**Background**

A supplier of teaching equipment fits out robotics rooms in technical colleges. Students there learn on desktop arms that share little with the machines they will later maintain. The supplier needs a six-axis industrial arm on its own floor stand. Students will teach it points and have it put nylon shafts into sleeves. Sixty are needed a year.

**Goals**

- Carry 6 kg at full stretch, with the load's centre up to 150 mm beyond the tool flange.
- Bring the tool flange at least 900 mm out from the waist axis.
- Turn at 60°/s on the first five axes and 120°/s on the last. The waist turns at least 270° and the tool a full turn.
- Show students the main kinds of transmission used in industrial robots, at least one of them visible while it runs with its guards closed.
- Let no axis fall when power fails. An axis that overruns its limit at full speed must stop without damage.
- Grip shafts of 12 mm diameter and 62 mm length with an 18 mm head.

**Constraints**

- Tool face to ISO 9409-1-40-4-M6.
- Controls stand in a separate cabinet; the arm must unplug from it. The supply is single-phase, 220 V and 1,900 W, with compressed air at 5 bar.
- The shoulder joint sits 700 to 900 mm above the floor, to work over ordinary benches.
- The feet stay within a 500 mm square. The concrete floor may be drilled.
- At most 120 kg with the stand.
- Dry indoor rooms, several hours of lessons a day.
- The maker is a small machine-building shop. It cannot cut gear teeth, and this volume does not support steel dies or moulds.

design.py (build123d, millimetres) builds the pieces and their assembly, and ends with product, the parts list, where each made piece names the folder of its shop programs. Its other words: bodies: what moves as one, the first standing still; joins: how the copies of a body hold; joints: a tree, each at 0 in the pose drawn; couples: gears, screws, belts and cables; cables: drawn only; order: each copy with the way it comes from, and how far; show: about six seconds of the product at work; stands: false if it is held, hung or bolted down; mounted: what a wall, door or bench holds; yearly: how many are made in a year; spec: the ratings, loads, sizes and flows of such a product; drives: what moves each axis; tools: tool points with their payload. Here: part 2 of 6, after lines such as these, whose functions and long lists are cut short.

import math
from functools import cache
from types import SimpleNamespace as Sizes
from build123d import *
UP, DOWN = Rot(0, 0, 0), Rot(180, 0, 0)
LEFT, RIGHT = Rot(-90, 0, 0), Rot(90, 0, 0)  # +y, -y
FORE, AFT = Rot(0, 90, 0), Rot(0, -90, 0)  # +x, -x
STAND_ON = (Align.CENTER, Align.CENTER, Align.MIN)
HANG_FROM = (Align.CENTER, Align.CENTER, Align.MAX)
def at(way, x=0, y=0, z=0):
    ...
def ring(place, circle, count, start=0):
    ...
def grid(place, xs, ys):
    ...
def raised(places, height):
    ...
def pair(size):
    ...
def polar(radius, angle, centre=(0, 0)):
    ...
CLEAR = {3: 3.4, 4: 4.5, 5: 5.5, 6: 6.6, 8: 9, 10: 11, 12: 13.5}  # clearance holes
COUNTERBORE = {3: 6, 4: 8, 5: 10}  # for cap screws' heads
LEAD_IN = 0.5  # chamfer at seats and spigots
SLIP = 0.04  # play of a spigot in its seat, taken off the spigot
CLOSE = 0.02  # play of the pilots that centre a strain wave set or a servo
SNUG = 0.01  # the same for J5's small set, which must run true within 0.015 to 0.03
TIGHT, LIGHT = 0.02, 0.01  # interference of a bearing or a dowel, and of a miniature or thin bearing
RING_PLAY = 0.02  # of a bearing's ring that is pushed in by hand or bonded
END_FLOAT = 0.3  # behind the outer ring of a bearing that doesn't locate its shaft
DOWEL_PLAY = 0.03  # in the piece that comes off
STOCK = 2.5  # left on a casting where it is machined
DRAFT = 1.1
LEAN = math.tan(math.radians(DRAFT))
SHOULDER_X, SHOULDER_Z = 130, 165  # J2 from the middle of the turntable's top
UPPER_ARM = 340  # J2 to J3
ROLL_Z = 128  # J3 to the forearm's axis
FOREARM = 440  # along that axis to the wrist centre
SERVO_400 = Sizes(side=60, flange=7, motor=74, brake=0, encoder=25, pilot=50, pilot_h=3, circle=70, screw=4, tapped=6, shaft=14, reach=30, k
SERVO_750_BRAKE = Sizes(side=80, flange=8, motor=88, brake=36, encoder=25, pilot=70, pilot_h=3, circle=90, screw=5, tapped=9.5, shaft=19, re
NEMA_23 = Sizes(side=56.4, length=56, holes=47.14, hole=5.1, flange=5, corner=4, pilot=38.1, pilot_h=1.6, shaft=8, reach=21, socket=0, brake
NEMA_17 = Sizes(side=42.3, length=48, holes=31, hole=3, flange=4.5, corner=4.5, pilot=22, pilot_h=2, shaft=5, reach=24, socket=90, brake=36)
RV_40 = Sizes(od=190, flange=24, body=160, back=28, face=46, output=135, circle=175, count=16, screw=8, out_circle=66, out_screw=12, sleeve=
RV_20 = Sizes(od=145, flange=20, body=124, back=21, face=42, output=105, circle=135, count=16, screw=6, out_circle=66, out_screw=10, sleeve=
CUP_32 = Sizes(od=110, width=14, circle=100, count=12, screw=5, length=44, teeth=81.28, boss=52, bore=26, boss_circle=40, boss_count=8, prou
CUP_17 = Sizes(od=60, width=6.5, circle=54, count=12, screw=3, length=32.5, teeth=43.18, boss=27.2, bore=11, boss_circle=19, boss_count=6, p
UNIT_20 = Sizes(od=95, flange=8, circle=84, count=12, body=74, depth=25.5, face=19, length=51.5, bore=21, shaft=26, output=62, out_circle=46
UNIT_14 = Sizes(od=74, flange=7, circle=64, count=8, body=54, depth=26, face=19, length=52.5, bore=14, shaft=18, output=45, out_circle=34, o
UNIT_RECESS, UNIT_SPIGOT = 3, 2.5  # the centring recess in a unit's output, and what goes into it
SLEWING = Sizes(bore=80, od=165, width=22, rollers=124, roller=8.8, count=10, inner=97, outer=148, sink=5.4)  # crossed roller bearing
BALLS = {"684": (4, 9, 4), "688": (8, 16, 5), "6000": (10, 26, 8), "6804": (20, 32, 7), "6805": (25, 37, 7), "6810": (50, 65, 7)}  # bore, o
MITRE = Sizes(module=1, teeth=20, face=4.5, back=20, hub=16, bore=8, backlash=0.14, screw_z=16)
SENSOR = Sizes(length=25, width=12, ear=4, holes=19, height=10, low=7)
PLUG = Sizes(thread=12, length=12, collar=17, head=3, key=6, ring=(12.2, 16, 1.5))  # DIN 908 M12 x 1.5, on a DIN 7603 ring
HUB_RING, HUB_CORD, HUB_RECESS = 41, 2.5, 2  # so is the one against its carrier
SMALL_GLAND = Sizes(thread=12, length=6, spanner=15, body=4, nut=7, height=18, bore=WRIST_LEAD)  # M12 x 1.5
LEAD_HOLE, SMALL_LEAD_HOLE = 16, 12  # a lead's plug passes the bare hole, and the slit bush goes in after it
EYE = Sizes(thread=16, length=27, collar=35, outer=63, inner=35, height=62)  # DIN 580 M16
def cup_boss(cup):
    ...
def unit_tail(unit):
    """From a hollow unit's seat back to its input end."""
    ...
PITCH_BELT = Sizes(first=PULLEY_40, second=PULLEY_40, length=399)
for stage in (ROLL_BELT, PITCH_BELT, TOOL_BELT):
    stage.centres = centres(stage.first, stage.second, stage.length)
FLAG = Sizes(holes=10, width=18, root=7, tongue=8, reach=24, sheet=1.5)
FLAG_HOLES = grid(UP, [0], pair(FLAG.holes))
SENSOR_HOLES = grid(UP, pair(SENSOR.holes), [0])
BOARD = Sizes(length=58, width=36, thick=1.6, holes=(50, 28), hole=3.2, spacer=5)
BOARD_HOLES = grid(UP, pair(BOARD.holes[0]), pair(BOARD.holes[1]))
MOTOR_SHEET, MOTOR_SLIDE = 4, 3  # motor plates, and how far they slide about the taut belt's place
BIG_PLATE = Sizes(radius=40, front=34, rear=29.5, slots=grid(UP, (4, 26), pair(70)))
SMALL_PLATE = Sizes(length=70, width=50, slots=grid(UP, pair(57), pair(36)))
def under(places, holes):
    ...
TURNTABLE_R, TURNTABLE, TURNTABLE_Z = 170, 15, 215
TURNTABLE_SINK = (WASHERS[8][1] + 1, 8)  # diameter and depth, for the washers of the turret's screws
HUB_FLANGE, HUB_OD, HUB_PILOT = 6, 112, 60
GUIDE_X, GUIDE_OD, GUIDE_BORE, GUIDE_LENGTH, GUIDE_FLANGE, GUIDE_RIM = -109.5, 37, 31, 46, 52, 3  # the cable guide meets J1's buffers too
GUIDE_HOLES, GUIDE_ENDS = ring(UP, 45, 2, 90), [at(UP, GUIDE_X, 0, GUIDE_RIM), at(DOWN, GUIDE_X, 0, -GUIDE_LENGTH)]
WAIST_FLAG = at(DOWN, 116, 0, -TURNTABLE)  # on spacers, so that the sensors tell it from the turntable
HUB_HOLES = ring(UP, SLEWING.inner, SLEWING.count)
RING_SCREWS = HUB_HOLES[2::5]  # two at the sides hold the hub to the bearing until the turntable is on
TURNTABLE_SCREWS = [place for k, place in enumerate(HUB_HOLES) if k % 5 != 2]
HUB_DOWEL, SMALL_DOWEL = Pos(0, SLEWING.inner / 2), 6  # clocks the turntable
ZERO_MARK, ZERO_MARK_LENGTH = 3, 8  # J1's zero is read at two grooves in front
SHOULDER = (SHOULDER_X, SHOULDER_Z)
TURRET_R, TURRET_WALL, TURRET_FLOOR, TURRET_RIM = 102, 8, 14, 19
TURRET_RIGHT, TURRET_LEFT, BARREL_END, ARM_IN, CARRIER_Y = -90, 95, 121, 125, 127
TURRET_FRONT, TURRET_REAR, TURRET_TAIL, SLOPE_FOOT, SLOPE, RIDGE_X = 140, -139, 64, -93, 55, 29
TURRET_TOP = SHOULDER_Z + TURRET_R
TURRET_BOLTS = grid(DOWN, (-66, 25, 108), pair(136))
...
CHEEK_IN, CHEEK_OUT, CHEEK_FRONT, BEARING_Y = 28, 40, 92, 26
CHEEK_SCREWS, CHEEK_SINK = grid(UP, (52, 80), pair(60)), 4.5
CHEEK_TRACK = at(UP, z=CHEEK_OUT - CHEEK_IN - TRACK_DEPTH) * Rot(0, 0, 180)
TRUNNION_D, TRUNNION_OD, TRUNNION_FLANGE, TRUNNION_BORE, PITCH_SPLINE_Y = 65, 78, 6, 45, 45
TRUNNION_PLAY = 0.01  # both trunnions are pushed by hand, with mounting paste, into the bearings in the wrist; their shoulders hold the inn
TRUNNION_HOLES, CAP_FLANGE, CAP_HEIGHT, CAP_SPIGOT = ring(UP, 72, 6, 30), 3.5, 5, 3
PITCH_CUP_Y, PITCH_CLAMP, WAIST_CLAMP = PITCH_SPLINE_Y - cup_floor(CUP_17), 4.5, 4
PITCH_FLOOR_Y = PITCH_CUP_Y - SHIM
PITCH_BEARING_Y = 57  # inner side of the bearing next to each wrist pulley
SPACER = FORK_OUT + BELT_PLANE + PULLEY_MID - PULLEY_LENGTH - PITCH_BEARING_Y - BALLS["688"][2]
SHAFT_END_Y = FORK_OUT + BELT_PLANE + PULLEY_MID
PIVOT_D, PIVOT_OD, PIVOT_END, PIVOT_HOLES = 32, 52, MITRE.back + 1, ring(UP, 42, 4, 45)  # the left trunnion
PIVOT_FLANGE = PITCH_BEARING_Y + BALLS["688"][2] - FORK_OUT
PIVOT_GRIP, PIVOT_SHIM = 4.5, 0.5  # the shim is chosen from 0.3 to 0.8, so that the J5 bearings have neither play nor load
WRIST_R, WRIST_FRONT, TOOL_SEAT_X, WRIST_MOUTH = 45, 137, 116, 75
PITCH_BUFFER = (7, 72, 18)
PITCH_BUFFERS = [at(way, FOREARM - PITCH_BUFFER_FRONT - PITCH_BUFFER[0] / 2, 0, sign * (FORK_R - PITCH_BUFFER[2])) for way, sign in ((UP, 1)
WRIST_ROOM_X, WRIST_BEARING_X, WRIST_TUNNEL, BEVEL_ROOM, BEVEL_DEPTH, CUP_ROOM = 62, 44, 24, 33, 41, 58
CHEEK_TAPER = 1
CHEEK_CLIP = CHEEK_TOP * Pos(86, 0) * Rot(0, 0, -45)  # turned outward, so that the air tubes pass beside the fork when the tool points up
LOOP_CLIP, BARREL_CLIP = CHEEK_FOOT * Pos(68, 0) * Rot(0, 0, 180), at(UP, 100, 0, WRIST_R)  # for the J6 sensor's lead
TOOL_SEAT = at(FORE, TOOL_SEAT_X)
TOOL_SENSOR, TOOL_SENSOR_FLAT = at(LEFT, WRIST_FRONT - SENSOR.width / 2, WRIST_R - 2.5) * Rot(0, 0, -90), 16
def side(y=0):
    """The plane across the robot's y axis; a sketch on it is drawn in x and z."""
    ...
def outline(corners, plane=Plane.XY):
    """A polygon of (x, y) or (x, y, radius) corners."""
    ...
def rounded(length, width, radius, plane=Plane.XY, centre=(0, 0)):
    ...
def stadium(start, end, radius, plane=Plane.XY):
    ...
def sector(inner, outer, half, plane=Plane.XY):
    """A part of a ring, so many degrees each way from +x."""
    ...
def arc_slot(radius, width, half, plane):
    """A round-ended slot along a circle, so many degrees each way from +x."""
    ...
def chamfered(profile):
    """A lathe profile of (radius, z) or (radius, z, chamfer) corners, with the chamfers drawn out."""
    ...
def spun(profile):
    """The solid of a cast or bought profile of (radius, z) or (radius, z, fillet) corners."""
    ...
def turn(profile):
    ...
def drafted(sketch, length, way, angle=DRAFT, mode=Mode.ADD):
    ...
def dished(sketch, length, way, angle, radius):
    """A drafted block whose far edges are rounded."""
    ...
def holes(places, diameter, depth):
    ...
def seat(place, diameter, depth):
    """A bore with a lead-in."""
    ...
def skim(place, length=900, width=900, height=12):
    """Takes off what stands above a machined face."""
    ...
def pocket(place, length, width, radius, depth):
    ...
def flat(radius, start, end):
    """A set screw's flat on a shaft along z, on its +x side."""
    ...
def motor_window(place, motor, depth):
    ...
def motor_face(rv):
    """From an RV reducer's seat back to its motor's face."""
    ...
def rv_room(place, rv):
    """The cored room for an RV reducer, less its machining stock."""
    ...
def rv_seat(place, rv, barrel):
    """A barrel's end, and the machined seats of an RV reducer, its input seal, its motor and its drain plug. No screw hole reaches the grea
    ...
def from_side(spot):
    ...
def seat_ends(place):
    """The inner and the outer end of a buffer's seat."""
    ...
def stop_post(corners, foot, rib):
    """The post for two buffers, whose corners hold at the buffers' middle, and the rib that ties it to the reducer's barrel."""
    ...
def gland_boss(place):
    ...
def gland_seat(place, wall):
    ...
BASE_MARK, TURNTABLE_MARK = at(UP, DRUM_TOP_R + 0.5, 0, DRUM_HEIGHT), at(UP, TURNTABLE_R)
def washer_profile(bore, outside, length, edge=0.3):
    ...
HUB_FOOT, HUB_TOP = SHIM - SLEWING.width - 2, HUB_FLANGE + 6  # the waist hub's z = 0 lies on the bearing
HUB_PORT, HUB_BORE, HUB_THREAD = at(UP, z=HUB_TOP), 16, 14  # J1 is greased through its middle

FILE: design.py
WAIST_HUB_PROFILE = [(HUB_BORE / 2, HUB_FOOT - 3, LEAD_IN), ((CUP_32.bore - CLOSE) / 2, HUB_FOOT - 3, LEAD_IN), ((CUP_32.bore - CLOSE) / 2, HUB_FOOT), (CUP_32.boss / 2, HUB_FOOT), (CUP_32.boss / 2, HUB_FOOT + 1),
                     ((SLEWING.bore - CLOSE) / 2, HUB_FOOT + 1, 1), ((SLEWING.bore - CLOSE) / 2, 0), (HUB_OD / 2, 0, LEAD_IN), (HUB_OD / 2, HUB_FLANGE, LEAD_IN), ((HUB_PILOT - SLIP) / 2, HUB_FLANGE),
                     ((HUB_PILOT - SLIP) / 2, HUB_TOP, 1), (0, HUB_TOP), (0, HUB_TOP - HUB_THREAD), (HUB_BORE / 2, HUB_TOP - HUB_THREAD)]


def make_waist_hub():
    with BuildPart() as hub:
        turn(WAIST_HUB_PROFILE)
        holes(raised(HUB_HOLES, HUB_FLANGE), CLEAR[5], HUB_FLANGE)
        holes(ring(at(DOWN, z=HUB_FOOT), CUP_32.boss_circle, CUP_32.boss_count), 5, 11)
        holes(raised([HUB_DOWEL], HUB_FLANGE), SMALL_DOWEL - TIGHT, HUB_FLANGE)
        holes([HUB_PORT], PLUG.thread, HUB_THREAD)
    return hub.part


WAIST_CLAMP_PROFILE = washer_profile(CUP_32.bore, CUP_32.boss, WAIST_CLAMP, LEAD_IN)


def make_waist_clamp_ring():
    with BuildPart() as clamp:
        turn(WAIST_CLAMP_PROFILE)
        holes(ring(at(UP, z=WAIST_CLAMP), CUP_32.boss_circle, CUP_32.boss_count), CLEAR[5], WAIST_CLAMP)
    return clamp.part


@cache
def turntable_blank():
    return spun([(0, -TURNTABLE - STOCK), (TURNTABLE_R - 2.5, -TURNTABLE - STOCK), (TURNTABLE_R, -TURNTABLE + 3, 8), (TURNTABLE_R - 0.5, -2.5, 5), (TURNTABLE_R - 5, STOCK), (0, STOCK)])


def make_turntable():
    with BuildPart() as table:
        add(turntable_blank())
        skim(UP)
        skim(at(DOWN, z=-TURNTABLE))
        seat(at(DOWN, z=-TURNTABLE), HUB_PILOT, TURNTABLE)
        seat(at(UP, GUIDE_X), GUIDE_OD, TURNTABLE)
        holes(TURNTABLE_SCREWS, CLEAR[5], TURNTABLE)
        holes(RING_SCREWS, COUNTERBORE[5], TURNTABLE)
        holes([HUB_DOWEL], SMALL_DOWEL + DOWEL_PLAY, TURNTABLE)
        holes(raised(TURRET_BOLTS, TURNTABLE), CLEAR[8], TURNTABLE)
        holes(raised(TURRET_BOLTS, TURNTABLE), *TURNTABLE_SINK)
        holes(raised(TURRET_DOWELS, TURNTABLE), DOWEL - TIGHT, TURNTABLE)
        holes(under([Pos(GUIDE_X, 0)], GUIDE_HOLES), 4, 9)
        holes(under([WAIST_FLAG], FLAG_HOLES), 3, 7)
        holes([TURNTABLE_MARK], ZERO_MARK, TURNTABLE)
    return table.part


GUIDE_PROFILE = [(GUIDE_BORE / 2, -GUIDE_LENGTH, 1.5), ((GUIDE_OD - 0.1) / 2, -GUIDE_LENGTH, LEAD_IN), ((GUIDE_OD - 0.1) / 2, 0), (GUIDE_FLANGE / 2, 0), (GUIDE_FLANGE / 2, GUIDE_RIM, LEAD_IN), (GUIDE_BORE / 2, GUIDE_RIM, 1.5)]


def make_cable_guide():
    with BuildPart() as guide:
        turn(GUIDE_PROFILE)
        holes(raised(GUIDE_HOLES, GUIDE_RIM), CLEAR[4], GUIDE_RIM)
    return guide.part


# ---- Turret and J2
def turret_outline(inset=0, foot=-4, ridge=True, y=0):
    """The turret from the side: a barrel on an undercut front, a sloping back with the ridge for the lifting eyes, and a low tail."""
    reach, toward = math.dist(SHOULDER, (TURRET_FRONT, 0)), math.degrees(math.atan2(-SHOULDER_Z, TURRET_FRONT - SHOULDER_X))
    touch = polar(TURRET_R - inset, toward + math.degrees(math.acos(TURRET_R / reach)), SHOULDER)
    front_angle = toward + math.degrees(math.asin(-TURRET_R / reach)) + 180
    front = (touch[0] - (touch[1] - foot) / math.tan(math.radians(front_angle)), foot)
    rise, shift = math.tan(math.radians(SLOPE)), inset / math.sin(math.radians(SLOPE))
    top, tail, rear = TURRET_TOP - inset, TURRET_TAIL - inset, TURRET_REAR + inset
    on_slope = lambda z: (SLOPE_FOOT + shift + (z - TURRET_TAIL) / rise, z)
    crest = [(RIDGE_X + inset, top), (RIDGE_X + inset, TURRET_TAIL + (RIDGE_X + inset - SLOPE_FOOT - shift) * rise)] if ridge else [on_slope(top)]
    corners = [(SHOULDER_X, top), *crest, on_slope(tail), (rear, tail), (rear, foot), front, touch]
    with BuildSketch(side(y)) as shape:
        with BuildLine():
            Polyline(*corners)
            ThreePointArc(touch, polar(TURRET_R - inset, 20, SHOULDER), corners[0])
        make_face()
        for corner, radius in zip(corners[1:-1], [8, 6, 14, 8] if ridge else [70 - inset, 8, 5, 3, 4]):
            fillet(shape.vertices().sort_by_distance((*corner, 0))[0], radius)
    return shape.sketch


@cache
def turret_blank():
    with BuildPart() as blank:
        drafted(turret_outline(), STOCK - TURRET_RIGHT, (0, -1, 0))
        drafted(turret_outline(), TURRET_LEFT, (0, 1, 0))
        fillet(blank.faces().sort_by(Axis.Y)[-1].edges().sort_by(Axis.Z)[1:], 5)
        with Locations(at(LEFT, SHOULDER_X, TURRET_LEFT - 6, SHOULDER_Z)):
            Cone(TURRET_R - 2, TURRET_R - 2.7, BARREL_END + STOCK - TURRET_LEFT + 6, align=STAND_ON)
        drafted(rounded(62, 34, 6, side(TURRET_LEFT - 5), (SHOULDER_X, SHOULDER_Z - 114)), SENSOR_Y - SENSOR_SHEET + STOCK - TURRET_LEFT + 5, (0, 1, 0), 1.5)  # under the sensor plate
        gland_boss(TURRET_EXIT)
        upper, lower = SHOULDER_BUFFERS
        stop_post([from_side(upper.x_axis.intersect(Plane(lower))), seat_ends(upper)[1], seat_ends(lower)[1]], TURRET_LEFT - 6, SHOULDER_RIB)
        pad = [HATCH * Pos(u, 0, w) for u, w in ((-HATCH_SIZE[0] / 2 - 8, -5), (HATCH_SIZE[0] / 2 + 4, -5), (HATCH_SIZE[0] / 2 + 2, 3), (-HATCH_SIZE[0] / 2 - 2, 3))]
        for way in (1, -1):
            drafted(outline([(p.position.X, p.position.Z) for p in pad], side()), HATCH_SIZE[1] / 2 + 2, (0, way, 0))
    return blank.part


@cache
def turret_room():
    wall_y = SHOULDER_SEAT.position.Y - motor_face(RV_40)
    with BuildPart() as room:
        extrude(turret_outline(TURRET_WALL + 1, TURRET_FLOOR, False, TURRET_RIGHT + 10), amount=TURRET_LEFT - TURRET_WALL - TURRET_RIGHT - 10, dir=(0, 1, 0))
        fillet(room.faces().filter_by(Axis.Y).edges(), 2.5)
        extrude(turret_outline(TURRET_RIM, TURRET_RIM, False, TURRET_RIGHT + 10), amount=10 + STOCK, dir=(0, -1, 0))
        with Locations(at(LEFT, SHOULDER_X, wall_y + 1, SHOULDER_Z)):
            Cylinder(TURRET_R - 2, TURRET_LEFT, align=STAND_ON, mode=Mode.SUBTRACT)
        extrude(rounded(SERVO_750_BRAKE.side, SERVO_750_BRAKE.side, 10, side(wall_y + 1), SHOULDER), amount=1 + STOCK, mode=Mode.SUBTRACT)
        with Locations(*EYES):
            Cylinder(16, EYE.length + 14, align=HANG_FROM, mode=Mode.SUBTRACT)
        add(rv_room(SHOULDER_SEAT, RV_40))
    return room.part


def make_turret():
    with BuildPart() as turret:
        add(turret_blank())
        add(turret_room(), mode=Mode.SUBTRACT)
        for face in (DOWN, at(RIGHT, y=TURRET_RIGHT)):
            skim(face)
        rv_seat(SHOULDER_SEAT, RV_40, TURRET_R)
        extrude(sector(TURRET_R, SECTOR_OUT + 4, 25, Plane(SECTOR)), amount=STOCK, mode=Mode.SUBTRACT)
        holes(under([SECTOR], SECTOR_HOLES), 5, 10)
        holes(SHOULDER_BUFFERS, BUFFER.stud, BUFFER.tapped)
        gland_seat(TURRET_EXIT, TURRET_WALL)
        holes([TURRET_LEADS], SMALL_LEAD_HOLE, TURRET_WALL)
        holes([DOWN], TURRET_OPENING, TURRET_FLOOR)
        holes([HARNESS_WAY], GUIDE_OPENING, TURRET_FLOOR + 0.5)
        holes([at(DOWN, GUIDE_X)], GUIDE_OPENING, GUIDE_RIM + 5)
        holes(TURRET_BOLTS, 8, TURRET_FLOOR)
        holes(TURRET_DOWELS, DOWEL + DOWEL_PLAY, TURRET_FLOOR)
        holes([TURRET_EARTH], 4, TURRET_WALL)
        holes(TURRET_CLIPS, 5, TURRET_FLOOR)
        holes(COVER_SCREWS, 4, 8)
        holes(raised(EYES, 5), EYE_SEAT, 5)
        holes(EYES, EYE.thread, EYE.length + 3.5)
        holes(raised(ACCESS_HOLES, 3), ACCESS + 5, 3)
        holes(ACCESS_HOLES, ACCESS, 50)
        holes([AIR_EXIT], LEAD_HOLE, 20)
        skim(HATCH, HATCH_SIZE[0] + 8, 2 * TURRET_LEFT + 10, 4)
        pocket(HATCH, *HATCH_OPENING, HATCH_PAD + TURRET_WALL + 2)
        holes(under([HATCH], HATCH_SCREWS), 4, 7.5)
    return turret.part


def lid(size, screws, screw, radius=6):
    with BuildPart() as sheet:
        extrude(rounded(*size, radius), amount=LID_SHEET)
        holes(raised(screws, LID_SHEET), CLEAR[screw], LID_SHEET)
    return sheet.part


def make_turret_hatch():
    return lid(HATCH_SIZE, HATCH_SCREWS, 4)


def skirt(inset, y):
    """The step under the turret cover's cap."""
    return outline([(SHOULDER_X - 76 + inset, SHOULDER_Z - 8), (SHOULDER_X - 70 + inset, SKIRT_Z + inset, 40 - inset), (SHOULDER_X + 30 - inset, SKIRT_Z + inset, 14 - inset), (SHOULDER_X + 70 - inset, SHOULDER_Z - 40 + inset)], side(y))


def case_outline(y, inset=0):
    with BuildSketch(side(y)) as shape:
        add(outline(CASE))
        if inset:
            offset(amount=-inset, kind=Kind.INTERSECTION)
    return shape.sketch


TURRET_CAP, CAP_HIGH = at(RIGHT, SHOULDER_X, COVER_Y, SHOULDER_Z), COVER_Y - CAP_Y


@cache
def turret_cover_blank():
    back = TURRET_RIGHT + STOCK
    with BuildPart() as blank:
        drafted(turret_outline(1.7, 1, False, back), back - COVER_Y, (0, -1, 0), 2)
        add(dished(skirt(0, COVER_Y), COVER_Y - SKIRT_Y, (0, -1, 0), 8, 4))
        add(TURRET_CAP * spun([(0, -1), (CAP_R + 4, -1), (CAP_R + 4, 0), (CAP_R, 0, 3), (CAP_R - 2, CAP_HIGH, 6), (0, CAP_HIGH)]))
        drafted(case_outline(COVER_Y), COVER_Y - CASE_Y + STOCK, (0, -1, 0))
    return blank.part


@cache
def turret_cover_room():
    """The hollow for the J2 motor's end, and the glazed case."""
    back = TURRET_RIGHT + STOCK
    with BuildPart() as room:
        add(dished(skirt(COVER_WALL + 1, back), back - SKIRT_Y - COVER_WALL, (0, -1, 0), 5, 3))
        add(TURRET_CAP * spun([(0, COVER_Y - back), (CAP_R - COVER_WALL + 0.5, COVER_Y - back), (CAP_R - COVER_WALL - 2, CAP_HIGH - COVER_WALL, 3), (0, CAP_HIGH - COVER_WALL)]))
        drafted(case_outline(CASE_Y - STOCK, CASE_WALL), COVER_Y - CASE_Y + STOCK, (0, 1, 0), 1.5)
    return room.part


def make_turret_cover():
    with BuildPart() as cover:
        add(turret_cover_blank())
        add(turret_cover_room(), mode=Mode.SUBTRACT)
        skim(at(LEFT, y=TURRET_RIGHT))
        skim(at(RIGHT, y=CASE_Y))
        holes(CAP_VENTS, CAP_VENT, COVER_WALL)
        holes(raised(COVER_SCREWS, COVER_FLANGE), CLEAR[4], COVER_FLANGE)
        holes(CASE_SCREWS, 3, 7)
        holes(under([TURRET_BOARD], BOARD_HOLES), 3, COVER_FLANGE)
        holes([CASE_HOLE], LEAD_HOLE, COVER_FLANGE)
        holes(under([VALVE_SEAT], VALVE_HOLES), 3, COVER_FLANGE)
        holes([VALVE_CLIP], 4, COVER_FLANGE)
    return cover.part


def make_turret_pane():
    with BuildPart() as pane:
        extrude(outline(CASE), amount=PANE)
        holes([Pos(p.position.X, p.position.Z, PANE) for p in CASE_SCREWS], CLEAR[3], PANE)
    return pane.part


def make_sensor_plate():
    with BuildPart() as plate:
        with BuildSketch() as shape:
            add(sector(SECTOR_IN, SECTOR_OUT, SECTOR_SPAN / 2))
            fillet(shape.vertices(), 3)
        extrude(amount=SENSOR_SHEET)
        holes(raised(SECTOR_HOLES, SENSOR_SHEET), CLEAR[5], SENSOR_SHEET)
        holes(under(SECTOR_SENSORS, SENSOR_HOLES), 3, SENSOR_SHEET)
    return plate.part


def make_flag():
    root, wide, slim = FLAG.root / 2, FLAG.width / 2, FLAG.tongue / 2
    with BuildPart() as flag:
        extrude(outline([(-root, -wide, 1.5), (root, -wide, 1.5), (root, -slim, 1), (FLAG.reach, -slim, 1.5), (FLAG.reach, slim, 1.5), (root, slim, 1), (root, wide, 1.5), (-root, wide, 1.5)]), amount=FLAG.sheet)
        holes(raised(FLAG_HOLES, FLAG.sheet), CLEAR[3], FLAG.sheet)
    return flag.part


def make_junction_board():
    with BuildPart() as board:
        Box(BOARD.length, BOARD.width, BOARD.thick, align=STAND_ON)
        holes(raised(BOARD_HOLES, BOARD.thick), BOARD.hole, BOARD.thick)
    return board.part


# ---- Upper arm
def arm_outline(y, inset=0):
    return stadium((0, 0), (0, UPPER_ARM), ARM_WIDTH / 2 - inset, side(y))


@cache
def upper_arm_blank():
    inner, outer = ARM_IN - STOCK, ARM_OUT + STOCK
    with BuildPart() as blank:
        drafted(arm_outline(ARM_DISC), outer - ARM_DISC, (0, 1, 0))
        drafted(arm_outline(ARM_DISC), ARM_DISC - inner, (0, -1, 0), 2)
        for z, radius, _ in ARM_DISCS:
            with Locations(at(RIGHT, 0, ARM_DISC, z)):
                Cone(radius, radius - 0.5, ARM_DISC - inner, align=STAND_ON)
        for z, angle, lever, way in HORNS:
            reach, turned = lever + BUFFER.d / 2 + 1, Pos(0, 0, z) * Rot(0, -angle, 0)
            horn = turned * outline([(0, 0), (reach, 0, 2), (reach, way * HORN.tip, 8), (0, way * HORN.root)], side(ARM_DISC))
            for end in pair(HORN.width):
                drafted(horn, abs(STOP_Y + end - ARM_DISC), (0, math.copysign(1, end), 0))
        add(dished(arm_outline(outer, ARM_WALL), outer - ARM_FLOOR, (0, -1, 0), 1.5, 3), mode=Mode.SUBTRACT)  # the harness's channel
        with Locations(*raised(ARM_SCREWS, STOCK)):
            Cone(ARM_BOSS / 2 + 0.7, ARM_BOSS / 2 - 0.2, outer - ARM_FLOOR, align=HANG_FROM)
    return blank.part


@cache
def upper_arm_room():
    """The four pockets between the crossed ribs."""
    inner = ARM_IN - STOCK
    with BuildPart() as room:
        for corners, way in ((ARM_POCKET, 1), (ARM_POCKET, -1), (ARM_SIDE_POCKET, 1), (ARM_SIDE_POCKET, -1)):
            add(dished(outline([(way * x, UPPER_ARM / 2 + way * z, r) for x, z, r in corners], side(inner)), ARM_WEB - inner, (0, 1, 0), 4, 2.2))
    return room.part

def make_upper_arm():
    with BuildPart() as arm:
        add(upper_arm_blank())
        add(upper_arm_room(), mode=Mode.SUBTRACT)
        skim(at(RIGHT, y=ARM_IN))
        skim(at(LEFT, y=ARM_OUT))
        for (z, _, rv), way in zip(ARM_DISCS, (-1, 1)):
            seat(at(RIGHT, 0, ARM_IN, z), rv.output + SLIP, CARRIER_Y - ARM_IN)
            holes([at(RIGHT, 0, CARRIER_Y, z)], HUB_RING, HUB_RECESS)
            holes([at(LEFT, 0, ARM_FLOOR + 3, z)], ARM_SPOT, ARM_FLOOR + 3 - ARM_HUB)
            holes(ring(at(LEFT, 0, ARM_HUB, z), rv.out_circle, 6), CLEAR[rv.out_screw], ARM_HUB - CARRIER_Y)
            skim(at(LEFT, 0, ARM_NOTCH_Y, z + way * ARM_WIDTH / 2), ARM_NOTCH, 30, 30)
        holes(ARM_PORTS, PLUG.thread, ARM_HUB - CARRIER_Y)
        holes(ARM_SCREWS + ARM_CLIPS + [ARM_EARTH], 4, 10)
        holes(under(ARM_FLAGS, FLAG_HOLES), 3, 5.5)
        holes(under(ARM_PLATES, ARM_PLATE_HOLES), 3, 5)
    return arm.part


def make_arm_plate():
    return lid(ARM_PLATE, ARM_PLATE_HOLES, 3, 2)


def make_arm_cover():
    with BuildPart() as cover:
        extrude(stadium((0, 0), (0, -UPPER_ARM), ARM_WIDTH / 2 - 1), amount=LID_SHEET)
        holes([Pos(p.position.X, -p.position.Z, LID_SHEET) for p in ARM_SCREWS], CLEAR[4], LID_SHEET)
    return cover.part


# ---- Elbow, J3 and J4
ROLL_AXIS = at(FORE, z=ROLL_Z)


def clipped_circle(radius, top, y):
    with BuildSketch(side(y)) as shape:
        Circle(radius)
        with Locations((0, top)):
            Rectangle(2 * radius, radius, align=(Align.CENTER, Align.MIN), mode=Mode.SUBTRACT)
        fillet(shape.vertices().group_by(Axis.Y)[-1], 6)
    return shape.sketch


def slab(corners, half, rounds):
    """An outline that is drawn both ways from the parting; the side edges that rounds picks by their middle are rounded."""
    with BuildPart() as body:
        for way in (1, -1):
            drafted(outline(corners, side()), half, (0, way, 0))
        fillet([edge for face in body.faces().filter_by(Axis.Y) for edge in face.edges() if rounds(edge.center())], ELBOW_EDGE)
    return body.part


def elbow_body():
    """The box round the J4 drive, under its hood."""
    corners = [(-50, 0), (ELBOW_REAR - 4, REAR_FOOT + 2), (ELBOW_REAR - 4, ELBOW_TOP), (ELBOW_FRONT, ELBOW_TOP, 24), (ELBOW_FRONT, 14, 40), (50, -52)]
    with BuildPart() as body:
        add(slab(corners, ELBOW_HALF, lambda middle: middle.X > 0))
        add(slab(HOOD, HOOD_HALF, lambda middle: middle.Z > ELBOW_TOP))
        fillet([edge for edge in body.edges(Select.NEW) if edge.center().Z > ELBOW_TOP - 9 and abs(edge.center().Y) > HOOD_HALF - 10], 3)
    return body.part


@cache
def elbow_blank():
    nose = NOSE_X + STOCK
    with BuildPart() as blank:
        add(LEFT * spun([(0, 1 - ELBOW_HALF), (ELBOW_R - LEAN * ELBOW_HALF, 1 - ELBOW_HALF), (ELBOW_R, 0), (ELBOW_R - LEAN * BARREL_END, BARREL_END + STOCK), (0, BARREL_END + STOCK)]))
        add(elbow_body())
        drafted(clipped_circle(ELBOW_COVER_R + 0.4, ELBOW_CAP_TOP + 5, 1 - ELBOW_HALF), STOCK - ELBOW_RIGHT - ELBOW_HALF + 1, (0, -1, 0), 3)
        add(ROLL_AXIS * spun([(0, SNOUT[0][1]), *SNOUT, (SNOUT[-1][0], nose), (0, nose + 2)]))
        for place in ELBOW_SENSORS:
            drafted(rounded(SENSOR.length + 5, 24, 4, Plane(place * Pos(0, 0, ELBOW_HALF - SENSOR_Y)), (0, 4)), SENSOR_Y + STOCK - ELBOW_HALF, (0, 1, 0))
        for low, high, reach in ((58, 90, -77), (40, 62, 32), (40, 62, -4)):  # ears for the J4 sensors
            drafted(rounded(16, high - low, 3, side(), (EAR_X + STOCK - 7, (low + high) / 2)), abs(reach), (0, math.copysign(1, reach), 0))
        gland_boss(ELBOW_ENTRY)
        front, rear = ELBOW_BUFFERS
        stop_post(seat_ends(front) + seat_ends(rear)[::-1], ELBOW_HALF - 2, ELBOW_RIB)
    return blank.part


def cored(corners, half):
    with BuildPart() as room:
        extrude(outline(corners, side()), amount=half, both=True)
        fillet(room.faces().filter_by(Axis.Y).edges(), 4)
    return room.part


@cache
def elbow_room():
    wall_y, inside, nose = ELBOW_SEAT.position.Y - motor_face(RV_20), ELBOW_HALF - ELBOW_WALL, NOSE_X + STOCK + 2
    with BuildPart() as room:
        add(LEFT * spun([(0, -inside + 1), (ELBOW_R - ELBOW_WALL - 1, -inside + 1, 4), (ELBOW_R - ELBOW_WALL - 1, inside - 1), (0, inside - 1)]))
        rear, front, top = ELBOW_REAR + 10, ELBOW_FRONT - ELBOW_WALL - 1, ELBOW_TOP - ELBOW_WALL - 1
        add(cored([(rear, 30), (rear, top, 6), (front, top, 17), (front, 16, 32), (44, -46)], inside))
        add(ROLL_AXIS * spun([(0, SNOUT[0][1]), *[(r - ELBOW_WALL, x) for r, x, *_ in SNOUT[:3]], (SNOUT[-1][0] - ELBOW_WALL, ROLL_WALL_X, 4), (0, ROLL_WALL_X)]))
        add(hood_room())
        with Locations(at(LEFT, y=wall_y + 1)):
            Cylinder(ELBOW_R - 3, ELBOW_HALF, align=STAND_ON, mode=Mode.SUBTRACT)
        extrude(rounded(SERVO_400.side, SERVO_400.side, 10, side(wall_y + 1)), amount=1 + STOCK, mode=Mode.SUBTRACT)
        add(bulkhead(), mode=Mode.SUBTRACT)
        extrude(clipped_circle(ELBOW_OPENING, ELBOW_CAP_TOP - 5, -inside + 2), amount=STOCK - ELBOW_RIGHT - inside + 2)
        extrude(rounded(*REAR_OPENING, 8, Plane(REAR_LID * Pos(0, 0, 6))), amount=-18)
        add(ROLL_AXIS * spun([(0, ROLL_WALL_X - 1), (UNIT_20.body / 2 - STOCK, ROLL_WALL_X - 1), (UNIT_20.body / 2 - STOCK, ROLL_SEAT_X + STOCK), (NOSE_BORE / 2 - STOCK, ROLL_SEAT_X + STOCK, 3), (NOSE_BORE / 2 - STOCK, nose), (0, nose)]))
        with Locations(ROLL_SLOT * Pos(-UNIT_20.od / 2, 0, ROLL_SEAT_X - ROLL_STOP.floor)):  # J4's lug
            Box(NOSE_R - UNIT_20.od / 2, ROLL_STOP.lug, nose - ROLL_SEAT_X, align=(Align.MAX, Align.CENTER, Align.MIN), mode=Mode.SUBTRACT)
        add(rv_room(ELBOW_SEAT, RV_20))
    return room.part


def hood_room():
    with BuildPart() as room:
        rear, front = ELBOW_REAR + 12, HOOD[3][0] - ELBOW_WALL
        add(cored([(rear, 150), (rear, 177, 6), (HOOD[2][0], HOOD[2][1] - ELBOW_WALL - 1, 150), (front, HOOD[3][1] - ELBOW_WALL - 1, 7), (front, 150)], HOOD_HALF - ELBOW_WALL))
        with Locations(ROLL_AXIS * Pos(0, 0, ROLL_WALL_X - 8)):
            Cylinder(SNOUT[-1][0] - 0.5, 60, align=STAND_ON, mode=Mode.SUBTRACT)
    return room.part


def bulkhead():
    """The wall across the elbow that carries the J4 motor and the roll shaft's bearing."""
    with BuildPart() as wall:
        with BuildSketch(Plane(at(AFT, BULKHEAD, 0, BULKHEAD_FOOT))):
            Rectangle(140, 2 * ELBOW_HALF, align=(Align.MIN, Align.CENTER))
        extrude(amount=BULKHEAD + 1)
        extrude(rounded(80, 84, 10, Plane(at(AFT, -1, 0, BULKHEAD_FOOT + 42))), amount=STOCK - 1)
        motor_window(ROLL_MOTOR * Pos(0, 0, 4), NEMA_23, BULKHEAD + 6)
    return wall.part


def make_elbow_housing():
    bearing = BALLS["6804"]
    with BuildPart() as elbow:
        add(elbow_blank())
        add(elbow_room(), mode=Mode.SUBTRACT)
        skim(at(FORE, NOSE_X))
        holes([at(RIGHT, y=ELBOW_RIGHT - 4)], 2 * ELBOW_R, 4)
        skim(at(AFT, ELBOW_REAR, 0, REAR_FOOT + 90), 180, 2 * ELBOW_R)
        rv_seat(ELBOW_SEAT, RV_20, ELBOW_R)
        for pad in ELBOW_PADS:
            extrude(sector(ELBOW_R, ELBOW_SENSOR_R + 16, ELBOW_PAD_HALF, Plane(pad)), amount=STOCK, mode=Mode.SUBTRACT)
        with BuildSketch(Plane(ROLL_AXIS * Pos(0, 0, EAR_X))):
            Circle(NOSE_R + 36)
            Circle(NOSE_R, mode=Mode.SUBTRACT)
        extrude(amount=NOSE_X - EAR_X, mode=Mode.SUBTRACT)
        holes([ROLL_AXIS * Pos(0, 0, NOSE_X)], NOSE_BORE, ROLL_STOP.recess)
        holes([ROLL_AXIS * Pos(0, 0, NOSE_X)], ROLL_STOP.bore, NOSE_X - ROLL_SEAT_X)
        extrude(arc_slot(ROLL_STOP.radius, ROLL_STOP.slot, ROLL_SLOT_HALF, Plane(ROLL_SLOT)), amount=NOSE_X - ROLL_STOP.floor, mode=Mode.SUBTRACT)
        seat(ROLL_SEAT, UNIT_20.body + SLIP, ROLL_SEAT_X - ROLL_WALL_X)
        holes(ring(ROLL_SEAT, UNIT_20.circle, UNIT_20.count), 3, 9)
        pocket(BULKHEAD_PAD * Pos(0, 0, 4), *BULKHEAD_PAD_SIZE, 4)
        seat(at(AFT, z=ROLL_Z), bearing[1] - TIGHT, bearing[2])
        holes([at(AFT, z=ROLL_Z)], bearing[1] - 4, BULKHEAD)
        holes([HOOD_CLIP], 4, ELBOW_WALL + 2)
        holes(under([ROLL_MOTOR], BIG_PLATE.slots) + [ELBOW_EARTH], 4, BULKHEAD)
        holes(under([REAR_LID], REAR_LID_SCREWS) + ELBOW_COVER_SCREWS, 4, 7.5)
        holes(under(ELBOW_SENSORS + ROLL_SENSORS, SENSOR_HOLES), 3, 7)
        holes(ELBOW_BUFFERS, BUFFER.stud, BUFFER.tapped)
        holes(ELBOW_SIDE_VENTS, SIDE_VENT, ELBOW_WALL)
        gland_seat(ELBOW_ENTRY, ELBOW_WALL)
        holes([ELBOW_LEADS, SENSOR_ENTRY], SMALL_LEAD_HOLE, ELBOW_WALL + 2)
    return elbow.part


def elbow_cap(inset, y):
    radius, top = ELBOW_CAP_R - inset, ELBOW_CAP_TOP - inset
    with BuildSketch(side(y)) as shape:
        with BuildLine():
            Polyline((radius, -6), (radius - 2, top), (2 - radius, top), (-radius, -6))
            ThreePointArc((-radius, -6), (0, -radius - 6), (radius, -6))
        make_face()
        fillet(shape.vertices().group_by(Axis.Y)[-1], 10 - inset)
    return shape.sketch


@cache
def elbow_cover_blank():
    back, front = ELBOW_RIGHT + STOCK, ELBOW_RIGHT - ELBOW_FLANGE
    with BuildPart() as blank:
        drafted(clipped_circle(ELBOW_COVER_R, ELBOW_CAP_TOP + 4, back), back - front, (0, -1, 0), 2)
        add(dished(elbow_cap(0, front), front - ELBOW_CAP_Y, (0, -1, 0), 2, 5))
        fillet(blank.faces().filter_by(Axis.Y).sort_by(Axis.Y)[1].inner_wires()[0].edges(), 2)
    return blank.part


def elbow_cover_room():
    back = ELBOW_RIGHT + STOCK
    return dished(elbow_cap(COVER_WALL, back), back - ELBOW_CAP_Y - COVER_WALL, (0, -1, 0), 2, 2.5)


def make_elbow_cover():
    with BuildPart() as cover:
        add(elbow_cover_blank())
        add(elbow_cover_room(), mode=Mode.SUBTRACT)
        skim(at(LEFT, y=ELBOW_RIGHT))
        holes(ELBOW_CAP_VENTS, ELBOW_VENT, COVER_WALL)
        holes(raised(ELBOW_COVER_SCREWS, ELBOW_FLANGE), CLEAR[4], ELBOW_FLANGE)
    return cover.part


def make_elbow_lid():
    with BuildPart() as sheet:
        add(lid(REAR_LID_SIZE, REAR_LID_SCREWS, 4))
        holes(under([REAR_BOARD], BOARD_HOLES) + under([WRIST_PLUG], WRIST_PLUG_HOLES), CLEAR[3], LID_SHEET)
    return sheet.part


def slots(places, screw):
    for place in places:
        extrude(stadium((MOTOR_SLIDE / 2, 0), (-MOTOR_SLIDE / 2, 0), CLEAR[screw] / 2, Plane(place)), amount=MOTOR_SHEET, mode=Mode.SUBTRACT)


def stepper_holes(motor):
    return grid(UP, pair(motor.holes), pair(motor.holes))


def make_motor_plate():
    middle, radius = MOTOR_SLIDE / 2, BIG_PLATE.radius
    with BuildPart() as plate:
        with BuildSketch() as shape:
            with BuildLine():
                Polyline((middle, -radius), (BIG_PLATE.front, -radius), (BIG_PLATE.front, radius), (middle, radius))
                ThreePointArc((middle, radius), (middle - radius, 0), (middle, -radius))
            make_face()
            with Locations((-BIG_PLATE.rear, 0)):
                Rectangle(3 * radius, 3 * radius, align=(Align.MIN, Align.CENTER), mode=Mode.INTERSECT)
            fillet(shape.vertices().group_by(Axis.X)[-1], 3)
        extrude(amount=MOTOR_SHEET)
        holes(raised([UP], MOTOR_SHEET), NEMA_23.pilot + 0.3, MOTOR_SHEET)
        holes(raised(stepper_holes(NEMA_23), MOTOR_SHEET), 4, MOTOR_SHEET)
        slots(BIG_PLATE.slots, 4)
    return plate.part


def make_small_motor_plate():
    with BuildPart() as plate:
        extrude(rounded(SMALL_PLATE.length + MOTOR_SLIDE, SMALL_PLATE.width, 3), amount=MOTOR_SHEET)
        holes(raised([UP], MOTOR_SHEET), NEMA_17.pilot + 0.3, MOTOR_SHEET)
        holes(raised(stepper_holes(NEMA_17), MOTOR_SHEET), CLEAR[3], MOTOR_SHEET)
        slots(SMALL_PLATE.slots, 4)
    return plate.part


# The roll shaft's z = 0 lies on the reducer's input end, and z runs aft.
ROLL_SHAFT_R = (BALLS["6804"][0] - RING_PLAY) / 2
ROLL_SHAFT_PROFILE = [(UNIT_20.end / 2 + SLIP / 2, -2, 0.3), (20, -2, 0.3), (20, ROLL_SHAFT_FLANGE, LEAD_IN), (ROLL_SHAFT_R, ROLL_SHAFT_FLANGE), (ROLL_SHAFT_R, ROLL_SHAFT_LENGTH, LEAD_IN),
                      (ROLL_SHAFT_BORE / 2, ROLL_SHAFT_LENGTH, 0.3), (ROLL_SHAFT_BORE / 2, 0, 0.3), (UNIT_20.end / 2 + SLIP / 2, 0)]


def make_roll_shaft():
    with BuildPart() as shaft:
        turn(ROLL_SHAFT_PROFILE)
        holes(ring(at(UP, z=ROLL_SHAFT_FLANGE), UNIT_20.end_circle, 6), CLEAR[3], ROLL_SHAFT_FLANGE)
        flat(BALLS["6804"][0] / 2, ROLL_SHAFT_LENGTH - 10, ROLL_SHAFT_LENGTH)
    return shaft.part


RING_FROM, RING_TO = RING_X - ROLL_HUB_X, FLANGE_X - ROLL_HUB_X
ROLL_HUB_PROFILE = [(14, -UNIT_SPIGOT, 0.3), ((UNIT_20.pilot - CLOSE) / 2, -UNIT_SPIGOT, 0.3), ((UNIT_20.pilot - CLOSE) / 2, 0), (35, 0, LEAD_IN), (35, RING_FROM), (FLANGE_R, RING_FROM, LEAD_IN), (FLANGE_R, RING_TO, LEAD_IN),
                    ((FLANGE_PILOT - SLIP) / 2, RING_TO), ((FLANGE_PILOT - SLIP) / 2, RING_TO + 3, LEAD_IN), ((LINER + LINER_PLAY) / 2, RING_TO + 3, LEAD_IN), ((LINER + LINER_PLAY) / 2, 2), (14, 2)]


def make_roll_hub():
    with BuildPart() as hub:
        turn(ROLL_HUB_PROFILE)
        bolts = ring(at(UP, z=RING_TO + 3), UNIT_20.out_circle, UNIT_20.out_count)
        holes(bolts, CLEAR[4], RING_TO + 3)
        holes(bolts, COUNTERBORE[4], RING_TO + 3 - ROLL_HUB_GRIP)
        holes(ring(at(UP, z=RING_TO), FLANGE_CIRCLE, 6, 30), 6, RING_TO - RING_FROM)
        holes(under([ROLL_FLAG], FLAG_HOLES), 3, 6)
        holes([ROLL_PIN], ROLL_STOP.pin - TIGHT, RING_TO - RING_FROM)
    return hub.part


def make_cable_liner():
    with BuildPart() as liner:
        Cylinder(LINER / 2, LINER_LENGTH, align=STAND_ON)
        Cylinder(LINER / 2 - LINER_WALL, LINER_LENGTH, align=STAND_ON, mode=Mode.SUBTRACT)
    return liner.part


# ---- Forearm and J5
def forearm_flange():
    with BuildPart() as flange:
        for way in (1, -1):
            drafted(rounded(FLANGE_FRONT - FLANGE_X + 6.4, 3 * FLANGE_R, 1, centre=((FLANGE_X + FLANGE_FRONT) / 2, 0)), FLANGE_R + 5, (0, 0, way))
        with Locations(at(FORE, FLANGE_X)):
            Cylinder(FLANGE_R + 2, 40, mode=Mode.INTERSECT)
    return flange.part


@cache
def forearm_blank():
    wide, ear = FORK_OUT + STOCK, FOREARM + FORK_R + 5
    plan = outline([(FORK_X - FORK_R - 5, -wide), (ear, -wide), (ear, -FORK_IN), (FORK_GAP_X, -FORK_IN, 2.5), (FORK_GAP_X, FORK_IN, 2.5), (ear, FORK_IN), (ear, wide), (FORK_X - FORK_R - 5, wide)])
    with BuildPart() as blank:
        for way in (1, -1):
            drafted(plan, FORK_R + 1, (0, 0, way))
        extrude(stadium((FORK_X, 0), (FOREARM, 0), FORK_R, side()), amount=wide + 1, both=True, mode=Mode.INTERSECT)
        add(FORE * spun([(0, FLANGE_X), (NECK_R + 5, FLANGE_X), (NECK_R + 5, FLANGE_FRONT + 3.3), (NECK_R, FLANGE_FRONT + 3.3, 4), (NECK_R, FORK_X - 10), (0, FORK_X - 10)]))
        fillet(blank.edges(Select.NEW), 8)
        add(forearm_flange())
    return blank.part


@cache
def forearm_room():
    inside = FORK_R - FORK_WALL
    with BuildPart() as room:
        with BuildSketch(side()):
            with BuildLine():
                Polyline((FORK_X, -inside), (ROOM_FRONT, -inside), (ROOM_FRONT, inside), (FORK_X, inside))
                ThreePointArc((FORK_X, inside), (FORK_X - inside, 0), (FORK_X, -inside))
            make_face()
        extrude(amount=FORK_IN, both=True)
        extrude(rounded(*TOP_OPENING, 6, Plane(TOP_LID)), amount=-FORK_WALL - 1)
        with Locations(at(FORE, FLANGE_X - STOCK - 1)):
            Cylinder(NECK_BORE / 2, FORK_X - FLANGE_X, align=STAND_ON)
    return room.part


def make_forearm():
    with BuildPart() as arm:
        add(forearm_blank())
        add(forearm_room(), mode=Mode.SUBTRACT)
        skim(at(AFT, FLANGE_X))
        with BuildSketch(Plane(at(FORE, FLANGE_X))):
            Circle(FLANGE_R + 5)
            Circle(FLANGE_R, mode=Mode.SUBTRACT)
        extrude(amount=FLANGE_FRONT - FLANGE_X, mode=Mode.SUBTRACT)
        with BuildSketch(Plane(at(FORE, FLANGE_FRONT))):
            Circle(FLANGE_R + 5)
            Circle(NECK_R + 5, mode=Mode.SUBTRACT)
        extrude(amount=5, mode=Mode.SUBTRACT)
        seat(at(AFT, FLANGE_X), FLANGE_PILOT, 4)
        holes(ring(at(AFT, FLANGE_X), FLANGE_CIRCLE, 6, 30), CLEAR[6], FLANGE_FRONT - FLANGE_X)
        prong = FORK_OUT - FORK_IN
        for motor, size, plate in ((PITCH_MOTOR, NEMA_23, BIG_PLATE), (TOOL_MOTOR, NEMA_17, SMALL_PLATE)):
            skim(motor * Pos(FOREARM - motor.position.X - 70, 0), 270, 2 * FORK_R + 10, 5)
            motor_window(motor, size, prong + 0.5)
            holes(under([motor], plate.slots), 4, 8)
        for face in (PITCH_SIDE, TOOL_SIDE):
            holes(under([face * Pos(-PITCH_BELT.centres, 0)], BELT_COVER_SCREWS), 3, 8)
        seat(PITCH_SIDE, TRUNNION_D, prong)
        seat(TOOL_SIDE, PIVOT_D, prong)
        holes(under([PITCH_SIDE], TRUNNION_HOLES) + under([TOOL_SIDE], PIVOT_HOLES) + under([FORK_BOARD], BOARD_HOLES), 3, prong)
        holes([FORK_HOLE], FORK_HOLE_D, prong)
        holes([FORK_LEADS], LEAD_HOLE, prong)
        holes(under([TOP_LID], TOP_LID_SCREWS), 3, 7)
        holes([FORK_ENTRY], SMALL_GLAND.thread, FORK_WALL)
        for place in PITCH_BUFFERS:  # their seats are open toward the wrist
            pocket(place * Pos(4.5, 0, PITCH_BUFFER[2] + 1), PITCH_BUFFER[0] + 9, PITCH_BUFFER[1] + 9, 4, PITCH_BUFFER[2] + 1)
        pocket(PITCH_POCKET, *PITCH_POCKET_SIZE, PITCH_SINK)
        for place in PITCH_SENSORS:
            pocket(place, *PITCH_WINDOW, prong - PITCH_SINK)
        holes(under(PITCH_SENSORS, SENSOR_HOLES), 3, prong - PITCH_SINK)
    return arm.part


def make_motor_lid():
    return lid(TOP_LID_SIZE, TOP_LID_SCREWS, 3, 3)


def belt_outline(radius, z=0):
    return stadium((0, 0), (PITCH_BELT.centres, 0), radius, Plane.XY.offset(z))


def belt_cover_blank():
    return dished(belt_outline(FORK_R + 0.1, -STOCK), BELT_COVER + STOCK, (0, 0, 1), DRAFT, 5)


@cache
def belt_cover_room():
    with BuildPart() as room:
        add(dished(belt_outline(FORK_R + 0.3 - BELT_COVER_WALL, -STOCK), BELT_COVER + STOCK - BELT_COVER_WALL, (0, 0, 1), DRAFT, 2.5))
        for screw in BELT_COVER_SCREWS:
            x, y, _ = screw.position
            drafted(stadium((x, y), (x, 1.3 * y), BELT_COVER_BOSS / 2, Plane.XY.offset(BELT_COVER)), BELT_COVER + STOCK, (0, 0, -1), mode=Mode.SUBTRACT)
        drafted(belt_outline(WINDOW_R, BELT_COVER - BELT_COVER_WALL), BELT_COVER_WALL, (0, 0, 1), 3)
    return room.part


def make_belt_cover():
    with BuildPart() as cover:
        add(belt_cover_blank())
        add(belt_cover_room(), mode=Mode.SUBTRACT)
        skim(DOWN)
        extrude(belt_outline(WINDOW_R + WINDOW_LAP, BELT_COVER - BELT_COVER_WALL), amount=WINDOW_SHEET, mode=Mode.SUBTRACT)
        holes(raised(BELT_COVER_SCREWS, BELT_COVER), CLEAR[3], BELT_COVER)
    return cover.part


def make_belt_window():
    with BuildPart() as pane:
        extrude(belt_outline(WINDOW_R + WINDOW_LAP - 0.3), amount=WINDOW_SHEET)
    return pane.part


# Round pieces on the J5 axis: z is the distance from the wrist centre.
BIG_BEARING, CAP_Z = BALLS["6810"], FORK_OUT + TRUNNION_FLANGE
TRUNNION_PROFILE = [(TRUNNION_BORE / 2, BEARING_Y, 0.3), ((BIG_BEARING[0] - TRUNNION_PLAY) / 2, BEARING_Y, LEAD_IN), ((BIG_BEARING[0] - TRUNNION_PLAY) / 2, BEARING_Y + BIG_BEARING[2]), (27, BEARING_Y + BIG_BEARING[2]), (27, BEARING_Y + 8),
                    (31.5, BEARING_Y + 8, LEAD_IN), (31.5, FORK_IN - 1), ((TRUNNION_D - SLIP) / 2, FORK_IN - 1, LEAD_IN), ((TRUNNION_D - SLIP) / 2, FORK_OUT), (TRUNNION_OD / 2, FORK_OUT), (TRUNNION_OD / 2, CAP_Z, 0.3),
                    (CUP_17.od / 2, CAP_Z, LEAD_IN), (CUP_17.od / 2, PITCH_SPLINE_Y), (TRUNNION_BORE / 2, PITCH_SPLINE_Y, 0.3)]


def make_pitch_trunnion():
    with BuildPart() as trunnion:
        turn(TRUNNION_PROFILE)
        holes(raised(TRUNNION_HOLES, CAP_Z), CLEAR[3], TRUNNION_FLANGE)
        holes(ring(at(UP, z=PITCH_SPLINE_Y), CUP_17.circle, CUP_17.count), 3, 6.5)
    return trunnion.part


SMALL_BEARING = BALLS["688"]
SMALL_SEAT = (SMALL_BEARING[1] - LIGHT) / 2
PITCH_CAP_PROFILE = [(28, CAP_Z - CAP_SPIGOT), ((CUP_17.od - SNUG) / 2, CAP_Z - CAP_SPIGOT, 0.3), ((CUP_17.od - SNUG) / 2, CAP_Z), (TRUNNION_OD / 2, CAP_Z), (TRUNNION_OD / 2, CAP_Z + CAP_FLANGE, LEAD_IN), (14, CAP_Z + CAP_FLANGE),
                     (14, CAP_Z + CAP_HEIGHT, LEAD_IN), (7, CAP_Z + CAP_HEIGHT), (7, PITCH_BEARING_Y + SMALL_BEARING[2]), (SMALL_SEAT, PITCH_BEARING_Y + SMALL_BEARING[2]),
                     (SMALL_SEAT, PITCH_BEARING_Y, 0.3), (28, PITCH_BEARING_Y)]


def make_pitch_cap():
    with BuildPart() as cap:
        turn(PITCH_CAP_PROFILE)
        holes(raised(TRUNNION_HOLES, CAP_Z + CAP_FLANGE), CLEAR[3], CAP_FLANGE)
    return cap.part


CLAMP_Z, TIP_BEARING = PITCH_CUP_Y + cup_boss(CUP_17), BALLS["684"]
TIP_BEARING_Z = CLAMP_Z + PITCH_CLAMP - TIP_BEARING[2]
PITCH_CLAMP_PROFILE = [(3.75, PITCH_CUP_Y - 3), ((CUP_17.bore - SNUG) / 2, PITCH_CUP_Y - 3, 0.3), ((CUP_17.bore - SNUG) / 2, CLAMP_Z), (CUP_17.boss / 2, CLAMP_Z, 0.3), (CUP_17.boss / 2, CLAMP_Z + PITCH_CLAMP, 0.3),
                       ((TIP_BEARING[1] + RING_PLAY) / 2, CLAMP_Z + PITCH_CLAMP, 0.3), ((TIP_BEARING[1] + RING_PLAY) / 2, TIP_BEARING_Z - END_FLOAT), (3.75, TIP_BEARING_Z - END_FLOAT)]


def make_pitch_clamp_ring():
    with BuildPart() as clamp:
        turn(PITCH_CLAMP_PROFILE)
        holes(ring(at(UP, z=CLAMP_Z + PITCH_CLAMP), CUP_17.boss_circle, CUP_17.boss_count), CLEAR[3], PITCH_CLAMP)
    return clamp.part


GENERATOR_Z, SHAFT_D = PITCH_SPLINE_Y + CUP_17.width + CUP_17.proud, SMALL_BEARING[0]
SHAFT_R, TIP_R = (SHAFT_D - RING_PLAY) / 2, (TIP_BEARING[0] - RING_PLAY) / 2
GENERATOR_NOTCH = [GENERATOR_Z - CUP_17.proud / 2 + z for z in pair(3.4)]  # its set screw holds the wave generator endways too
PITCH_SHAFT_PROFILE = [(0, TIP_BEARING_Z), (TIP_R, TIP_BEARING_Z, 0.3), (TIP_R, CLAMP_Z + PITCH_CLAMP), (2.6, CLAMP_Z + PITCH_CLAMP), (2.6, CLAMP_Z + PITCH_CLAMP + 2),
                       (SHAFT_R, CLAMP_Z + PITCH_CLAMP + 2, LEAD_IN), (SHAFT_R, GENERATOR_Z), (5.2, GENERATOR_Z), (5.2, PITCH_BEARING_Y), (SHAFT_R, PITCH_BEARING_Y), (SHAFT_R, SHAFT_END_Y, LEAD_IN), (0, SHAFT_END_Y)]


def make_pitch_shaft():
    with BuildPart() as shaft:
        turn(PITCH_SHAFT_PROFILE)
        flat(SHAFT_D / 2, SHAFT_END_Y - 10, SHAFT_END_Y)
        flat(SHAFT_D / 2, *GENERATOR_NOTCH)
    return shaft.part

SPACER_PROFILE = washer_profile(8.2, 10.6, SPACER, 0.1)


def make_pulley_spacer():
    with BuildPart() as spacer:
        turn(SPACER_PROFILE)
    return spacer.part


PIVOT_BEARING, PIVOT_TOP = BALLS["6805"], FORK_OUT + PIVOT_FLANGE
PIVOT_PROFILE = [(SMALL_SEAT, PIVOT_END, 0.3), ((PIVOT_BEARING[0] - TRUNNION_PLAY) / 2, PIVOT_END, LEAD_IN), ((PIVOT_BEARING[0] - TRUNNION_PLAY) / 2, BEARING_Y + PIVOT_BEARING[2]), (14.25, BEARING_Y + PIVOT_BEARING[2]),
                 (14.25, FORK_IN - 1), ((PIVOT_D - SLIP) / 2, FORK_IN - 1, LEAD_IN), ((PIVOT_D - SLIP) / 2, FORK_OUT + PIVOT_SHIM), (PIVOT_OD / 2, FORK_OUT + PIVOT_SHIM), (PIVOT_OD / 2, FORK_OUT + PIVOT_GRIP, LEAD_IN),
                 (14, FORK_OUT + PIVOT_GRIP), (14, PIVOT_TOP, LEAD_IN), (SMALL_SEAT, PIVOT_TOP, 0.3), (SMALL_SEAT, PITCH_BEARING_Y), (7, PITCH_BEARING_Y), (7, PIVOT_END + SMALL_BEARING[2]), (SMALL_SEAT, PIVOT_END + SMALL_BEARING[2])]


def make_pivot_trunnion():
    with BuildPart() as trunnion:
        turn(PIVOT_PROFILE)
        holes(raised(PIVOT_HOLES, FORK_OUT + PIVOT_GRIP), CLEAR[3], PIVOT_GRIP - PIVOT_SHIM)
    return trunnion.part


def make_pivot_shim():
    with BuildPart() as shim:
        Cylinder(PIVOT_OD / 2, PIVOT_SHIM, align=STAND_ON)
        Hole(PIVOT_D / 2 + 0.25)
        holes(raised(PIVOT_HOLES, PIVOT_SHIM), CLEAR[3], PIVOT_SHIM)
    return shim.part


MITRE_SHAFT_END = 9
CROSS_SHAFT_PROFILE = [(0, MITRE_SHAFT_END), (SHAFT_R, MITRE_SHAFT_END, LEAD_IN), (SHAFT_R, MITRE.back), (5.2, MITRE.back), (5.2, PIVOT_END), (SHAFT_R, PIVOT_END), (SHAFT_R, SHAFT_END_Y, LEAD_IN), (0, SHAFT_END_Y)]


def make_cross_shaft():
    with BuildPart() as shaft:
        turn(CROSS_SHAFT_PROFILE)
        flat(SHAFT_D / 2, SHAFT_END_Y - 10, SHAFT_END_Y)
        flat(SHAFT_D / 2, MITRE_SHAFT_END, MITRE.back - 1)
    return shaft.part


# ---- Wrist and J6
WRIST_BEARING, TOOL_INPUT_X = BALLS["6000"], TOOL_SEAT_X - unit_tail(UNIT_14)
WRIST_PROFILE = [(0, -WRIST_R - 1), (WRIST_R, -WRIST_R - 1), (WRIST_R, WRIST_FRONT, 2), (WRIST_MOUTH / 2, WRIST_FRONT, LEAD_IN), (WRIST_MOUTH / 2, TOOL_SEAT_X), ((UNIT_14.body + SLIP) / 2, TOOL_SEAT_X, LEAD_IN),
                 ((UNIT_14.body + SLIP) / 2, WRIST_ROOM_X), (15, WRIST_ROOM_X), (15, WRIST_BEARING_X + WRIST_BEARING[2]), ((WRIST_BEARING[1] + RING_PLAY) / 2, WRIST_BEARING_X + WRIST_BEARING[2], LEAD_IN),
                 ((WRIST_BEARING[1] + RING_PLAY) / 2, WRIST_BEARING_X - END_FLOAT), (WRIST_TUNNEL / 2, WRIST_BEARING_X - END_FLOAT), (WRIST_TUNNEL / 2, 5), (0, 5)]
WRIST_RIGHT, WRIST_LEFT = at(RIGHT, y=-CHEEK_IN), at(LEFT, y=CHEEK_IN)
WRIST_STEP_X, WRIST_END_R = CHEEK_FRONT + 0.5, WRIST_R + 0.2


def make_wrist_housing():
    with BuildPart() as wrist:
        add(FORE * spun(chamfered(WRIST_PROFILE)))
        with BuildSketch(side()):
            Rectangle(2 * WRIST_R, 3 * WRIST_R, align=(Align.MAX, Align.CENTER))
            Circle(WRIST_END_R, mode=Mode.SUBTRACT)
        extrude(amount=WRIST_R, both=True, mode=Mode.SUBTRACT)
        for face in (WRIST_RIGHT, WRIST_LEFT):
            skim(face * Pos(WRIST_STEP_X - 100, 0), 200, 100, 30)
            holes(under([face], CHEEK_SCREWS), 4, 10)
        seat(WRIST_RIGHT, BIG_BEARING[1], CHEEK_IN - BEARING_Y)
        holes([WRIST_RIGHT], CUP_ROOM, CHEEK_IN - PITCH_FLOOR_Y)
        with BuildSketch(side(-PITCH_FLOOR_Y)):  # room for the flexspline's diaphragm
            Circle(CUP_ROOM / 2)
            Circle(CUP_17.boss / 2, mode=Mode.SUBTRACT)
        extrude(amount=-1, mode=Mode.SUBTRACT)
        holes([at(RIGHT, y=-PITCH_FLOOR_Y)], CUP_17.bore, 5)
        holes(ring(at(RIGHT, y=-PITCH_FLOOR_Y), CUP_17.boss_circle, CUP_17.boss_count), 3, 7)
        seat(WRIST_LEFT, PIVOT_BEARING[1] + RING_PLAY, CHEEK_IN - BEARING_Y)
        holes([WRIST_LEFT], BEVEL_ROOM, BEVEL_DEPTH)
        holes(ring(TOOL_SEAT, UNIT_14.circle, UNIT_14.count), 3, 7)
        skim(TOOL_SENSOR, 2 * WRIST_R, TOOL_SENSOR_FLAT)
        holes(under([TOOL_SENSOR], SENSOR_HOLES), 3, 7)
        holes([BARREL_CLIP], 3, 8)
    return wrist.part


def cheek_outline():
    with BuildSketch() as shape:
        with BuildLine():
            Polyline((0, -WRIST_R), (CHEEK_FRONT, CHEEK_TAPER - WRIST_R), (CHEEK_FRONT, WRIST_R - CHEEK_TAPER), (0, WRIST_R))
            ThreePointArc((0, WRIST_R), (-WRIST_R, 0), (0, -WRIST_R))
        make_face()
        fillet(shape.vertices().group_by(Axis.X)[-1], 3)
    return shape.sketch


def cheek(bearing, opening):
    thick = CHEEK_OUT - CHEEK_IN
    with BuildPart() as plate:
        extrude(cheek_outline(), amount=thick)
        holes([DOWN], opening, thick)
        seat(DOWN, bearing[1], BEARING_Y + bearing[2] - CHEEK_IN)
        holes(raised(CHEEK_SCREWS, thick), CLEAR[4], thick)
        holes(raised(CHEEK_SCREWS, thick), COUNTERBORE[4], CHEEK_SINK)
    return plate.part


def make_right_cheek():
    with BuildPart() as plate:
        add(cheek(BIG_BEARING, BIG_BEARING[1] - 1))
        holes([CHEEK_CLIP], 4, 8)
        holes([LOOP_CLIP], 3, 8)
    return plate.part


def make_left_cheek():
    with BuildPart() as plate:
        add(cheek(PIVOT_BEARING, PIVOT_BEARING[1] - 4))
        extrude(arc_slot(TRACK_R, TRACK_WIDTH, TRACK_HALF, Plane(CHEEK_TRACK)), amount=TRACK_DEPTH, mode=Mode.SUBTRACT)
    return plate.part


TOOL_SHAFT_FLANGE, JOURNAL_R = 6, (WRIST_BEARING[0] + LIGHT) / 2
